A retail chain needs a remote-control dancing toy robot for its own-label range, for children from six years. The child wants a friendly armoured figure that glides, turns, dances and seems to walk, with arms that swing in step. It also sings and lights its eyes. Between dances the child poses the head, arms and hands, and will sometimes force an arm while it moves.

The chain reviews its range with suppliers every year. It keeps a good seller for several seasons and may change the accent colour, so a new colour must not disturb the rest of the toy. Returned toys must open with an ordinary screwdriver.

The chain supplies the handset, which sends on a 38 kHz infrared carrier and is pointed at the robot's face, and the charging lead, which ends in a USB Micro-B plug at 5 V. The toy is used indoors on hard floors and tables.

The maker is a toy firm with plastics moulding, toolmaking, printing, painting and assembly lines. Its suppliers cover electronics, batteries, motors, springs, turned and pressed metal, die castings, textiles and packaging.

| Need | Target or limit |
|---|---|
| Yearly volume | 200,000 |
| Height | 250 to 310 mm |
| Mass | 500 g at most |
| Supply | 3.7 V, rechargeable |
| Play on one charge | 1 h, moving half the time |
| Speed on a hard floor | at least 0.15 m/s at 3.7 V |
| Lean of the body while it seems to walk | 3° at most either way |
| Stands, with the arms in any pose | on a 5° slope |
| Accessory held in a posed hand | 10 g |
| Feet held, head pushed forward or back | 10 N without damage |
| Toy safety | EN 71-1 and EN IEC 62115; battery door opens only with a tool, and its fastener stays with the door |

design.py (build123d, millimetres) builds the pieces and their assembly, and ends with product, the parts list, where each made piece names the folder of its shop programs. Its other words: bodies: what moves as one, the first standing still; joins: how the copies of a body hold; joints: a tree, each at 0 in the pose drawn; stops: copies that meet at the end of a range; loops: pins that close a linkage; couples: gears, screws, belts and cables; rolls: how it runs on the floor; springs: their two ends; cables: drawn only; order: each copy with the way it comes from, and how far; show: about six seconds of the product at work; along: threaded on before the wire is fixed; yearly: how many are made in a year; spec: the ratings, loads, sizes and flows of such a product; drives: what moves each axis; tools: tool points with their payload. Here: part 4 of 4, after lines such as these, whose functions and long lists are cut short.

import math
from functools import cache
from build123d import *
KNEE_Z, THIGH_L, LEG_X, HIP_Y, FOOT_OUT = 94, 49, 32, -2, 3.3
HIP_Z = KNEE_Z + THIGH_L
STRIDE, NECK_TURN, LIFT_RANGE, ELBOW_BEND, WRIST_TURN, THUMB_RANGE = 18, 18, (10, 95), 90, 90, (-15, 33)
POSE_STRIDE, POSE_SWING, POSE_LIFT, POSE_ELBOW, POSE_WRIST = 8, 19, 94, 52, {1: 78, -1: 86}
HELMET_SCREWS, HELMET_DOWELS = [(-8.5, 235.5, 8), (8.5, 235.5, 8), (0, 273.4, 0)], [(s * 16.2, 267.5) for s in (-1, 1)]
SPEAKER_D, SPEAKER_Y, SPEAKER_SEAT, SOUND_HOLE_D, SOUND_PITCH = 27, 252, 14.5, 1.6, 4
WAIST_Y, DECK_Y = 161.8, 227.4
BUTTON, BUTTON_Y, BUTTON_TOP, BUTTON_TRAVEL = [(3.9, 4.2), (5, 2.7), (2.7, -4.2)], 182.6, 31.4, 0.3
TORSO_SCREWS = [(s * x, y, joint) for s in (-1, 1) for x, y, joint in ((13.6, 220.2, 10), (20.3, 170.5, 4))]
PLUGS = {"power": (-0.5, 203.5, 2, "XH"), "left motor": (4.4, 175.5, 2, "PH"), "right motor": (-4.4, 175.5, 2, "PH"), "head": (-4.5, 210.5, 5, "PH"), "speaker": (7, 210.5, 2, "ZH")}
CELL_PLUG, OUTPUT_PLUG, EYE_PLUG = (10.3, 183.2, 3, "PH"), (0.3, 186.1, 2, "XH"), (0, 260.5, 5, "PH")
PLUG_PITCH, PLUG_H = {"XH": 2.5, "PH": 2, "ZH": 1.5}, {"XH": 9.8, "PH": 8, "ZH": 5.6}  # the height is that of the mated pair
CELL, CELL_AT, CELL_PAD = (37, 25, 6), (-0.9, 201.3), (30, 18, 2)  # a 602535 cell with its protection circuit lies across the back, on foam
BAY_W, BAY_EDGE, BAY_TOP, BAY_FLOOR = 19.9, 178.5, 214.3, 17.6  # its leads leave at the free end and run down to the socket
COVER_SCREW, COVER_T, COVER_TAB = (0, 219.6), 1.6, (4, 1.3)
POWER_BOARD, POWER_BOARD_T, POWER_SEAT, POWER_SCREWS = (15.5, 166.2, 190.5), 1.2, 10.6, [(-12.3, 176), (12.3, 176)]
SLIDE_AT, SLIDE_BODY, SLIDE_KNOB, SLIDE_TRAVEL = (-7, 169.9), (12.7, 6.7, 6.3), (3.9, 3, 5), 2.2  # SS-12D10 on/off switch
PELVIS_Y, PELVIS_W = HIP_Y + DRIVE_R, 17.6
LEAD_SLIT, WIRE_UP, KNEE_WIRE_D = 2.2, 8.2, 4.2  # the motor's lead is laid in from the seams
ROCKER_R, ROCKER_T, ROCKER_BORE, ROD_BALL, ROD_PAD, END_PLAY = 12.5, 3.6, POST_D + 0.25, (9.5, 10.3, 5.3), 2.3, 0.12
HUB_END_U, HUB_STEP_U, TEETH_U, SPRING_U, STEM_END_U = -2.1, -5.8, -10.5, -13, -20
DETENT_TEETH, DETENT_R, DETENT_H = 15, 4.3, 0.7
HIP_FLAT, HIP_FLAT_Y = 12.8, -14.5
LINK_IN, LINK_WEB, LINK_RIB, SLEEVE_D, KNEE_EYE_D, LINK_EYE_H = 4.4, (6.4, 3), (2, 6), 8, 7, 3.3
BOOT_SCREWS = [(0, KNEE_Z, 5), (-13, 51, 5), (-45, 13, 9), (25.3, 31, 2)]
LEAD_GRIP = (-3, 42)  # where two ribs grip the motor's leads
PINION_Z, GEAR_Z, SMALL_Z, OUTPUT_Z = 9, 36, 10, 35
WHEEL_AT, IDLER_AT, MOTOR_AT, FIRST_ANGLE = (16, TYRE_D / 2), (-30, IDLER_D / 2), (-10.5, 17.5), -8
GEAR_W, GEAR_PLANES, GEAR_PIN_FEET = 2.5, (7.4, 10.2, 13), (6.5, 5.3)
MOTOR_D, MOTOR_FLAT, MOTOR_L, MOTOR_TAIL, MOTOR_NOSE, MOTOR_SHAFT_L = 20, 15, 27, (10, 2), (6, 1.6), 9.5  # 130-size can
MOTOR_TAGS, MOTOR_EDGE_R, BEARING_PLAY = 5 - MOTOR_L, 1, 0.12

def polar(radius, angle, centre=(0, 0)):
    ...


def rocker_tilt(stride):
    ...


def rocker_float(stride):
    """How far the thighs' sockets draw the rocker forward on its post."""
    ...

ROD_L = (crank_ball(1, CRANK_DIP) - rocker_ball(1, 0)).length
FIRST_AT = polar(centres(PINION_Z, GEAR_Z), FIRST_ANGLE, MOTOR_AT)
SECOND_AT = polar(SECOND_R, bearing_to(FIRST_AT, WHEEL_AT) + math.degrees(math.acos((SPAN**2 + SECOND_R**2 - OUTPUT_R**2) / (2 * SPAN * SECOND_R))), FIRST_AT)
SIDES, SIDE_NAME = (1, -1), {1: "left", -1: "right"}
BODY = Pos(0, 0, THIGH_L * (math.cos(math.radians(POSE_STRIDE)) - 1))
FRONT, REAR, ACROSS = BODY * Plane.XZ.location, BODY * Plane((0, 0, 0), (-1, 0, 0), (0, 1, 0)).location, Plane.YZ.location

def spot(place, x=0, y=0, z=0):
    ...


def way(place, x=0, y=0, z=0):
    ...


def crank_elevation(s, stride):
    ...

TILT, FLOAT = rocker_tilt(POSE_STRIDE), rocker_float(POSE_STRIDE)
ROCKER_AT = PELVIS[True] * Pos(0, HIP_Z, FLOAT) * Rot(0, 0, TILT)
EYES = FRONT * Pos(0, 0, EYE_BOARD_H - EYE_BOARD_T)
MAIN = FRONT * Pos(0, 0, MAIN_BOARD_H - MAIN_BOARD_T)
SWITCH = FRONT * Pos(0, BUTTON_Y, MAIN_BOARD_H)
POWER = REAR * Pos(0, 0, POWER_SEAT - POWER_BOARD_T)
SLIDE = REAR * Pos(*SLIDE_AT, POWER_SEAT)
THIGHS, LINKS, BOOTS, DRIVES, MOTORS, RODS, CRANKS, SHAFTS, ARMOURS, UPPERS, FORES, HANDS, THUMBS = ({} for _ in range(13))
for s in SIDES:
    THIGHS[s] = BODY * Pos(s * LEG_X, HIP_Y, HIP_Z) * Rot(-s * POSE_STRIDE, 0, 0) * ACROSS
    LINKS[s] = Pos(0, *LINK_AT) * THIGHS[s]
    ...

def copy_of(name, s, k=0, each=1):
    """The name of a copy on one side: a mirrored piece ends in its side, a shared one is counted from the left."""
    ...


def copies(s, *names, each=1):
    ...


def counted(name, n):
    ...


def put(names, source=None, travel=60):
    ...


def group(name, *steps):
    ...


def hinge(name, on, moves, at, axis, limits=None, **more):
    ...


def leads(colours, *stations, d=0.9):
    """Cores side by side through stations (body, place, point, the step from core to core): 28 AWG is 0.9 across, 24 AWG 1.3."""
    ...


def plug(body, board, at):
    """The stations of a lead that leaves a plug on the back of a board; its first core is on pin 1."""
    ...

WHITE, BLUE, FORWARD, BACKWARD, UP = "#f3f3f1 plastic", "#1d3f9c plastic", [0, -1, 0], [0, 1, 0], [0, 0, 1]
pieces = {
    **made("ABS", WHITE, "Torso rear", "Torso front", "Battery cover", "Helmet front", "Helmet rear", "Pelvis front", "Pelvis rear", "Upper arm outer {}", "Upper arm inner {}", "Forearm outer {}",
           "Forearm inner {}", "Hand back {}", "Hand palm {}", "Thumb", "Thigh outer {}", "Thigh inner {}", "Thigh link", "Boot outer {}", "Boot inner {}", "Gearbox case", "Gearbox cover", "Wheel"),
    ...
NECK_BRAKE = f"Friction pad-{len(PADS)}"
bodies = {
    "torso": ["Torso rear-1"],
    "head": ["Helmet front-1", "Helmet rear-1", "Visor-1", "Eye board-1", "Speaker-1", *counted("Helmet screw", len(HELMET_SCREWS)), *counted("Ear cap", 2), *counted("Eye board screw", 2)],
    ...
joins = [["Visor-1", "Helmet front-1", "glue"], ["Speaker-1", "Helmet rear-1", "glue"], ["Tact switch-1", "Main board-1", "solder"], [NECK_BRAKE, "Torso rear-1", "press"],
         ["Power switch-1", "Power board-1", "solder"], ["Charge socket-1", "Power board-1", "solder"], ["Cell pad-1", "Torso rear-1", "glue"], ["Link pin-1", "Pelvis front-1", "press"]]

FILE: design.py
joints = [
    hinge("neck", "torso", "head", spot(BODY, z=DECK_Y), UP, (-NECK_TURN, NECK_TURN), holds_by=[NECK_BRAKE, "Helmet rear-1"]),
    {"name": "button", "type": "slide", "on": "torso", "moves": "button", "at": SWITCH.position, "axis": BACKWARD, "range": [0, BUTTON_TRAVEL], "holds_by": ["Switch plunger-1", "Tact switch-1"]},
    {"name": "power", "type": "slide", "on": "torso", "moves": "slider", "at": spot(SLIDE, z=SLIDE_BODY[2]), "axis": way(SLIDE, x=1), "range": [0, SLIDE_TRAVEL], "holds_by": ["Switch slider-1", "Power switch-1"]},
    {"name": "rocker", "type": "turn-slide", "on": "torso", "moves": "rocker", "at": ROCKER_AT.position, "axis": FORWARD,
     "range": {"turn": [rocker_tilt(STRIDE) - TILT, rocker_tilt(-STRIDE) - TILT], "slide": [-FLOAT, rocker_float(STRIDE) - FLOAT]}},
]
stops = [{"joint": "neck", "at": s * NECK_TURN, "between": ["Helmet front-1", "Torso front-1"]} for s in SIDES]
loops, couples, springs, drives, tools, wheels, limb_steps = ([] for _ in range(7))
GEAR_RATIO = GEAR_Z / PINION_Z * GEAR_Z / SMALL_Z * OUTPUT_Z / SMALL_Z  # 50.4: the free motor's 8000 rpm gives 159 rpm and 0.22 m/s

for s in SIDES:
    c = lambda name, k=0, each=1: copy_of(name, s, k, each)
    n = lambda name: f"{SIDE_NAME[s]} {name}"
    out, inward, left, right = [s, 0, 0], [-s, 0, 0], [1, 0, 0], [-1, 0, 0]
    shoulder_axis, lift_axis, elbow_axis, hand_axis = way(CRANKS[s], z=1), way(ARMOURS[s], z=s), way(FORES[s], z=s), way(HANDS[s], z=s)
    wrist_brake, thumb_brake = copies(s, "Friction pad", each=2)
    bodies.update({
        n("rod"): copies(s, "Pushrod"),
        n("crank"): copies(s, "Crank"),
        n("shoulder"): copies(s, "Armour front {}", "Armour rear {}", "Lift screw", "Lift washer", "Shoulder shaft", "Detent spring", "Detent washer", "Detent screw"),
        n("upper arm"): copies(s, "Upper arm outer {}", "Upper arm inner {}", "Upper arm screw"),
        n("forearm"): [*copies(s, "Forearm outer {}", "Forearm inner {}", "Elbow washer", "Elbow screw", "Forearm screw"), wrist_brake],
        n("hand"): [*copies(s, "Hand back {}", "Hand palm {}", "Hand screw", "Hand plate"), thumb_brake],
        n("thumb"): copies(s, "Thumb"),
        n("thigh"): copies(s, "Thigh outer {}", "Thigh inner {}", "Thigh screw", "Rear thigh screw", "Thigh plate"),
        n("link"): copies(s, "Thigh link", "Knee pin"),
        n("boot"): [*copies(s, "Boot outer {}", "Boot inner {}", "Gearbox case", "Gearbox cover", "Motor", "Motor capacitor"),
                    *copies(s, "Gearbox screw", "Gear pin", each=2), *copies(s, "Boot screw", each=len(BOOT_SCREWS))],
        n("rotor"): copies(s, "Motor shaft", "Pinion"),
        n("first gear"): [c("Compound gear", 0, 2)],
        n("second gear"): [c("Compound gear", 1, 2)],
        n("wheel"): [c("Axle", 0, 2), *copies(s, "Output gear", "Wheel", "Tyre")],
        n("idler"): [c("Axle", 1, 2), c("Idler")],
    })
    joins += [[*two, "press"] for two in (
        (wrist_brake, c("Forearm inner {}")), (thumb_brake, c("Hand back {}")), (c("Knee pin"), c("Thigh link")), (c("Motor"), c("Gearbox case")),
        (c("Gear pin", 0, 2), c("Gearbox case")), (c("Gear pin", 1, 2), c("Gearbox case")), (c("Pinion"), c("Motor shaft")),
        (c("Output gear"), c("Axle", 0, 2)), (c("Wheel"), c("Axle", 0, 2)), (c("Idler"), c("Axle", 1, 2)))]
    joins.append([c("Tyre"), c("Wheel"), "press"])  # the tyre is stretched over its rim
    joins += [[c("Hand plate"), c("Hand back {}"), "glue"], [c("Motor capacitor"), c("Motor"), "solder"], [c("Thigh plate"), c("Thigh outer {}"), "snap"], [c("Pushrod"), c("Crank"), "snap"]]

    stride = (-STRIDE - s * POSE_STRIDE, STRIDE - s * POSE_STRIDE)
    gait = sorted(crank_elevation(s, end) - crank_elevation(s, POSE_STRIDE) for end in (-STRIDE, STRIDE))
    lift, elbow, wrist = [a - POSE_LIFT for a in LIFT_RANGE], (-POSE_ELBOW, ELBOW_BEND - POSE_ELBOW), (-WRIST_TURN - POSE_WRIST[s], WRIST_TURN - POSE_WRIST[s])
    joints += [
        hinge(n("hip"), "torso", n("thigh"), THIGHS[s].position, right, stride, holds_by="load"),  # the hips are free, and the driven feet swing them
        hinge(n("knee"), n("thigh"), n("boot"), spot(THIGHS[s], y=-THIGH_L), left, stride),
        hinge(n("link"), "torso", n("link"), spot(LINKS[s], z=-s * LINK_IN), right, stride),
        hinge(n("wheel"), n("boot"), n("wheel"), spot(DRIVES[s], *WHEEL_AT), left),
        hinge(n("idler"), n("boot"), n("idler"), spot(DRIVES[s], *IDLER_AT), left),
        *(hinge(n(name), n("boot"), n(name), spot(DRIVES[s], *at, z), left) for name, at, z in (("second gear", SECOND_AT, GEAR_PLANES[1]), ("first gear", FIRST_AT, GEAR_PLANES[2]), ("rotor", MOTOR_AT, 0))),
        hinge(n("gait"), "torso", n("crank"), spot(CRANKS[s], z=HUB_STEP_U), shoulder_axis * -s, gait),
        {"name": n("rod"), "type": "ball", "on": n("crank"), "moves": n("rod"), "at": spot(RODS[s], y=ROD_L), "axis": way(RODS[s], y=-1), "range": {"tilt": [-27, 27], "lean": [-27, 27], "turn": [-8, 8]}},
        {"name": n("shoulder"), "type": "turn-slide", "on": n("crank"), "moves": n("shoulder"), "at": spot(CRANKS[s], z=TEETH_U), "axis": shoulder_axis,
         "range": {"slide": [0, DETENT_H + 0.1], "turn": [-180, 180]}, "after": {n("shoulder") + ".slide": DETENT_H + 0.1}, "holds_by": [c("Shoulder shaft"), c("Crank")]},
        hinge(n("lift"), n("shoulder"), n("upper arm"), UPPERS[s].position, lift_axis * s, lift, holds_by=[c("Lift washer"), c("Upper arm outer {}")]),
        hinge(n("elbow"), n("upper arm"), n("forearm"), FORES[s].position, elbow_axis * -s, elbow, holds_by=[c("Elbow washer"), c("Upper arm inner {}")]),
        hinge(n("wrist"), n("forearm"), n("hand"), HANDS[s].position, way(HANDS[s], y=-s), wrist, holds_by=[wrist_brake, c("Hand palm {}")]),
        hinge(n("thumb"), n("hand"), n("thumb"), THUMBS[s].position, way(THUMBS[s], z=1), THUMB_RANGE, holds_by=[thumb_brake, c("Thumb")]),
    ]
    stops += [{"joint": n(joint), "at": end, "between": [c(a), c(b)]} for joint, ends, a, b in (
        ("hip", stride, "Thigh inner {}", "Thigh link"), ("lift", lift[:1], "Upper arm inner {}", "Armour front {}"), ("lift", lift[1:], "Upper arm outer {}", "Armour front {}"),
        ("elbow", elbow, "Forearm outer {}", "Upper arm outer {}"), ("wrist", wrist, "Hand back {}", "Forearm inner {}"), ("thumb", THUMB_RANGE, "Thumb", "Hand palm {}")) for end in ends]
    loops += [
        {"between": [n("link"), n("boot")], "at": spot(LINKS[s], y=-THIGH_L), "axis": left},
        # a ball of the rocker slides in a round bore of the thigh
        {"between": [n("thigh"), "rocker"], "type": "slot", "at": spot(ROCKER_AT, s * ROCKER_R), "axis": BACKWARD, "along": left},
        # the lower eye clicks lightly over its ball, and a rib of the pelvis keeps it there
        {"between": [n("rod"), "rocker"], "type": "ball", "at": RODS[s].position, "axis": FORWARD},
    ]
    couples += [
        {"follows": n("second gear"), "drive": n("wheel"), "ratio": -OUTPUT_Z / SMALL_Z, "between": [c("Compound gear", 1, 2), c("Output gear")]},
        {"follows": n("first gear"), "drive": n("second gear"), "ratio": -GEAR_Z / SMALL_Z, "between": [c("Compound gear", 0, 2), c("Compound gear", 1, 2)]},
        {"follows": n("rotor"), "drive": n("first gear"), "ratio": -GEAR_Z / PINION_Z, "between": [c("Pinion"), c("Compound gear", 0, 2)]},
    ]
    springs.append({"copy": c("Detent spring"), "from": [n("shoulder"), spot(SHAFTS[s], z=STEM_END_U)], "to": [n("crank"), spot(CRANKS[s], z=SPRING_U)]})
    # 0.8 mN m running and 1.3 at the driver's limit of 0.42 A, through three stages that lose about 38% together
    drives.append({"joint": n("wheel"), "by": [c("Motor"), c("Motor shaft")], "rated": 0.025, "peak": 0.041, "speed": round(8000 * 6 / GEAR_RATIO), "brake": False})
    tools.append({"on": c("Hand palm {}"), "at": spot(HANDS[s], 0, 18, -11 * s), "payload_kg": 0.01})
    wheels += [[n("wheel"), c("Tyre")], [n("idler"), c("Idler")]]

    limb_steps += [
        group(n("motor"), put(copies(s, "Motor", "Motor shaft")), put(c("Pinion"), left), put(c("Motor capacitor"), UP)),
        group(n("wheel"), put(c("Wheel")), put(c("Tyre"), right)),
        group(n("drive"), put(c("Gearbox case")), put(copies(s, "Gear pin", each=2), left), put("@" + n("motor"), right), put(c("Output gear"), left), put(c("Compound gear", 1, 2), left),
              put(c("Compound gear", 0, 2), left), put(c("Gearbox cover"), left), put(copies(s, "Gearbox screw", each=2), left), put(c("Axle", 0, 2), left), put("@" + n("wheel"), right)),
        group(n("idler"), put(c("Idler")), put(c("Axle", 1, 2), left)),
        group(n("link"), put(c("Thigh link")), put(c("Knee pin"), inward)),
        group(n("thigh"), put(c("Thigh inner {}")), put("@" + n("link"), out), put(c("Thigh outer {}"), out), put(c("Thigh screw"), out), put(c("Rear thigh screw"), inward)),
        group(n("leg"), put(c("Boot outer {}")), put("@" + n("drive"), inward), put("@" + n("idler"), inward), put("@" + n("thigh"), inward), put(c("Boot inner {}"), inward),
              put(copies(s, "Boot screw", each=len(BOOT_SCREWS)), inward)),
        group(n("hand back"), put(c("Hand back {}")), put(c("Hand plate"), hand_axis), put(thumb_brake, -hand_axis)),
        group(n("hand"), put(c("Hand palm {}")), {"put": [c("Thumb")], "path": [way(THUMBS[s], *move) for move in ((0, 1.4), (3.75, 4), (0, 40))]}, put("@" + n("hand back"), hand_axis),
              put(c("Hand screw"), -hand_axis)),
        group(n("upper arm"), put(c("Upper arm outer {}")), put(c("Upper arm inner {}"), -elbow_axis), put(c("Upper arm screw"), -elbow_axis)),
        group(n("inner forearm"), put(c("Forearm inner {}")), put([wrist_brake, c("Elbow washer")], elbow_axis)),
        group(n("forearm"), put(c("Forearm outer {}")), put("@" + n("hand"), -elbow_axis), put("@" + n("upper arm"), -elbow_axis), put("@" + n("inner forearm"), -elbow_axis),
              put(copies(s, "Elbow screw", "Forearm screw"), -elbow_axis)),
        group(n("arm"), put(c("Armour rear {}")), put(c("Lift washer"), lift_axis), put("@" + n("forearm"), lift_axis), put(c("Shoulder shaft"), lift_axis), put(c("Armour front {}"), lift_axis), put(c("Lift screw"), -lift_axis),
              *(put(c(name), -shoulder_axis) for name in ("Crank", "Detent spring", "Detent washer", "Detent screw"))),
    ]

order = [
    *limb_steps,
    group("face", put("Helmet front-1"), put("Visor-1", BACKWARD), put("Eye board-1", BACKWARD), put(counted("Eye board screw", 2), BACKWARD)),
    group("head", put("Helmet rear-1"), put("Speaker-1", FORWARD), put(counted("Ear cap", 2), FORWARD), put("@face", FORWARD), put(counted("Helmet screw", len(HELMET_SCREWS)), BACKWARD)),
    group("main board", put("Main board-1"), put(["Tact switch-1", "Switch plunger-1"], FORWARD)),
    group("power board", put("Power board-1"), put(["Power switch-1", "Switch slider-1"], BACKWARD), put("Charge socket-1", BACKWARD)),
    group("back", put("Torso rear-1"), put(NECK_BRAKE, FORWARD), put("@power board", FORWARD), put(counted("Socket screw", 2), FORWARD), put("Cell pad-1", BACKWARD)),
    group("rocker", put("Rocker-1"), *(put(copy_of("Pushrod", s), way(RODS[s], z=1), 30) for s in SIDES)),
    # the legs go on while the pelvis is open: the rocker is in sight, and the motors' leads are laid into its slits with their plugs on
    group("hips", put("Pelvis front-1"), put("Link pin-1", [1, 0, 0]), put("@rocker", BACKWARD), put("@left leg", [1, 0, 0]), put("Hip pin-1", [1, 0, 0], 100), put("@right leg", [-1, 0, 0]),
          put("Hip washer-1", [-1, 0, 0]), put("Hip nut-1", [-1, 0, 0]), *(put(copy_of("Thigh plate", s), [s, 0, 0]) for s in SIDES), put("Pelvis rear-1", BACKWARD), put("Pelvis screw-1", BACKWARD)),
    # the toy is built up in the chest, face down; head and legs are plugged into the open main board, and the back, lying beside it, by its one long lead
    put("Torso front-1"), put("Button-1", BACKWARD), put("@main board", BACKWARD), put(counted("Main board screw", 2), BACKWARD),
    put("@head", BACKWARD), put("@hips", BACKWARD, 110), put("@left arm", BACKWARD, 110), put("@right arm", BACKWARD, 110),
    put("@back", BACKWARD), put(counted("Torso screw", len(TORSO_SCREWS)), BACKWARD), put("Cell-1", BACKWARD),
    {"put": ["Battery cover-1"], "path": [[0, 0, COVER_TAB[1] + 0.15], [0, 20, 0]]}, put("Cover screw-1", BACKWARD),
]

# Rails. CELL: the 3.7 V cell behind its protection circuit, by 24 AWG leads to the power board's socket in the bay.
# VBAT: CELL through a 1.5 A resettable fuse and the on/off switch, which cuts drives and controller; 1.3 A at most, by a 24 AWG pair to the main board.
# VBUS: 5 V 0.25 A from the Micro-B socket, to the charger and its red light; while it is there, VBAT is cut off. +3V0: controller and sound memory.
# Each motor hangs on one bridge of the main board's DRV8847, by a pair through pelvis, hip, thigh and knee: 0.15 A running, and limited to 0.42 A (1.1 W) stalled or reversing.
# The controller ramps each start and stop over 0.3 s (0.75 m/s2, half of what lifts the idlers), brakes before it reverses, and stops a motor that is at its limit for a second.
# It finds the legs' place by running one foot to the stride's stop.
# The eye LEDs and the infrared receiver are on the eye board, by five cores through the neck; the speaker's pair, from a bridge amplifier, runs beside them.
# The belly button wakes the controller and puts it to sleep; asleep, it holds bridges, amplifier and receiver off. The arms carry no wires.
BY_X, BY_Z = (1, 0, 0), (0, 0, 1)
cables = [
    *leads(("red", "black", "yellow"), *(("torso", REAR, (*CELL_PLUG[:2], z), (PLUG_PITCH[CELL_PLUG[-1]], 0, 0)) for z in (POWER_SEAT + 0.5, BAY_FLOOR)), ("torso", REAR, (13, 184.5, 22), (1, -0.6, -0.9)),
           ("torso", REAR, (18.7, 189, 22), (0, 0, -1.4)), ("torso", REAR, (18.8, 195, 22), (0, 0, -1.4)), ("torso", REAR, (CELL_AT[0] + CELL[0] / 2, 199, 22), (0, 0, -1.4)), d=1.3),
    # the supply pair joins pin 1 to pin 1: its two sockets face each other, so it takes a half twist as it leaves the main board
    *leads(("red", "black"), *plug("torso", MAIN, PLUGS["power"]), ("torso", FRONT, (0, 207, 2), (0, 1.8, 1.1)), *(("torso", FRONT, at, (-1.8, 0, 0)) for at in (
        (0, 210.5, -3.5), (0, 210.5, -10), (0, 205, -14), (0, 197, -14), (0, 193, -10), (0, 197, -6), (0, 201, -2), (0, 197, 4), (0, 190, 4.5))),
           *reversed(plug("torso", POWER, OUTPUT_PLUG)), d=1.3),
    *leads(("red", "white", "green", "orange", "black"), *plug("torso", MAIN, PLUGS["head"]), ("torso", FRONT, (-1, 219, 1.5), BY_X), ("head", FRONT, (0, 229, 1), BY_X), ("head", FRONT, (0, 238, -2), BY_X),
           ("head", FRONT, (0, 256, -4), (1.5, 0, 0)), *reversed(plug("head", EYES, EYE_PLUG))),
    *leads(("blue", "white"), *plug("torso", MAIN, PLUGS["speaker"]), ("torso", FRONT, (1.5, 219, -1), BY_X), ("head", FRONT, (0, 229, -2), BY_X), ("head", FRONT, (0, 238, -6), (2, 0, 0)),
           ("head", FRONT, (0, SPEAKER_Y - 9.5, 2.8 - SPEAKER_SEAT), (5, 0, 0))),
]
for s in SIDES:
    thigh, boot, wire_z = f"{SIDE_NAME[s]} thigh", f"{SIDE_NAME[s]} boot", HIP_Z + WIRE_UP
    cables += leads(
        ("red", "black"), *plug("torso", MAIN, PLUGS[f"{SIDE_NAME[s]} motor"]), ("torso", FRONT, (s * 7, 169, 6.5), BY_X), ("torso", FRONT, (s * 13.5, 159, 5.5), BY_X),
        ("torso", FRONT, (s * (PELVIS_W - 2), wire_z, -HIP_Y), (0, s, 0)), (thigh, THIGHS[s], (0.8, WIRE_UP, s * (1 - HIP_FLAT)), (0, s, 0)), (thigh, THIGHS[s], (5, 6, -s * 3), (0.5 * s, 0, 0.9)),
        *((thigh, THIGHS[s], (*at, 0), BY_Z) for at in ((7.5, -3), (6.5, -14), (3.2, -21), (0.5, -28), (3, -39), (5.1, -THIGH_L), polar(7.7, -62, (0, -THIGH_L)))),
        (boot, BOOTS[s], (5, 77, 0), BY_Z), (boot, BOOTS[s], (2, 60, 0), (0.5, 0, 0.9)), *((boot, DRIVES[s], (LEAD_GRIP[0], LEAD_GRIP[1] + dy, 0), BY_X) for dy in (5, 1.5, -1.5)),
        (boot, MOTORS[s], (2.5, 16, -9), (2, 0, 0)), (boot, MOTORS[s], (0, MOTOR_FLAT / 2 + 1.5, MOTOR_TAGS + 5), (6, 0, 0)), (boot, MOTORS[s], (0, MOTOR_FLAT / 2 + 0.7, MOTOR_TAGS), (6, 0, 0)))


def both(**values):
    return {f"{side} {joint}".replace("_", "."): value for side in SIDE_NAME.values() for joint, value in values.items()}


STEPS = [{"left hip": end * (STRIDE - 1) - POSE_STRIDE} for end in (-1, 1)]
NOTCH = 360 / DETENT_TEETH
show = [
    {"move": {"power": SLIDE_TRAVEL}, "seconds": 0.2},
    {"light": True, "move": {"button": BUTTON_TRAVEL}, "seconds": 0.2},
    {"move": {"button": 0, "roll": 40, **STEPS[0], "neck": NECK_TURN - 2}, "seconds": 0.7},
    {"move": {"roll": 80, **STEPS[1], "neck": 2 - NECK_TURN, **both(elbow=35, thumb=30)}, "seconds": 0.7},
    {"move": both(shoulder_slide=DETENT_H + 0.1), "seconds": 0.1},
    {"move": {"roll": 120, **STEPS[0], "neck": 0, "left shoulder.turn": -3 * NOTCH, "right shoulder.turn": -NOTCH, "right lift": -70, "right wrist": -85}, "seconds": 1},
    {"move": {"roll": 160, **STEPS[1], "left shoulder.turn": NOTCH, "right shoulder.turn": 3 * NOTCH, "left lift": -70, "left wrist": -75, "right lift": 0, **both(thumb=0)}, "seconds": 1.1},
    {"move": {"roll": 200, **STEPS[0], **both(shoulder_turn=0, lift=-60, elbow=-40)}, "seconds": 0.9},
    {"move": both(shoulder_slide=0), "seconds": 0.1},
    {"move": {"roll": 0, "left hip": 0, **both(lift=0, elbow=0, wrist=0)}, "seconds": 1.2},
]

product = {
    "name": "Remote-controlled dancing toy robot",
    "yearly": 200000,
    "pieces": pieces,
    "bodies": bodies,
    "joins": joins,
    "joints": joints,
    "stops": stops,
    "loops": loops,
    "couples": couples,
    "springs": springs,
    "drives": drives,
    "tools": tools,
    "rolls": {"along": FORWARD, "wheels": wheels},
    "cables": cables,
    "order": order,
    "show": show,
    "spec": {"grams": 393, "size": [None, None, 280], "volts": 3.7, "run_hours": 1},
}
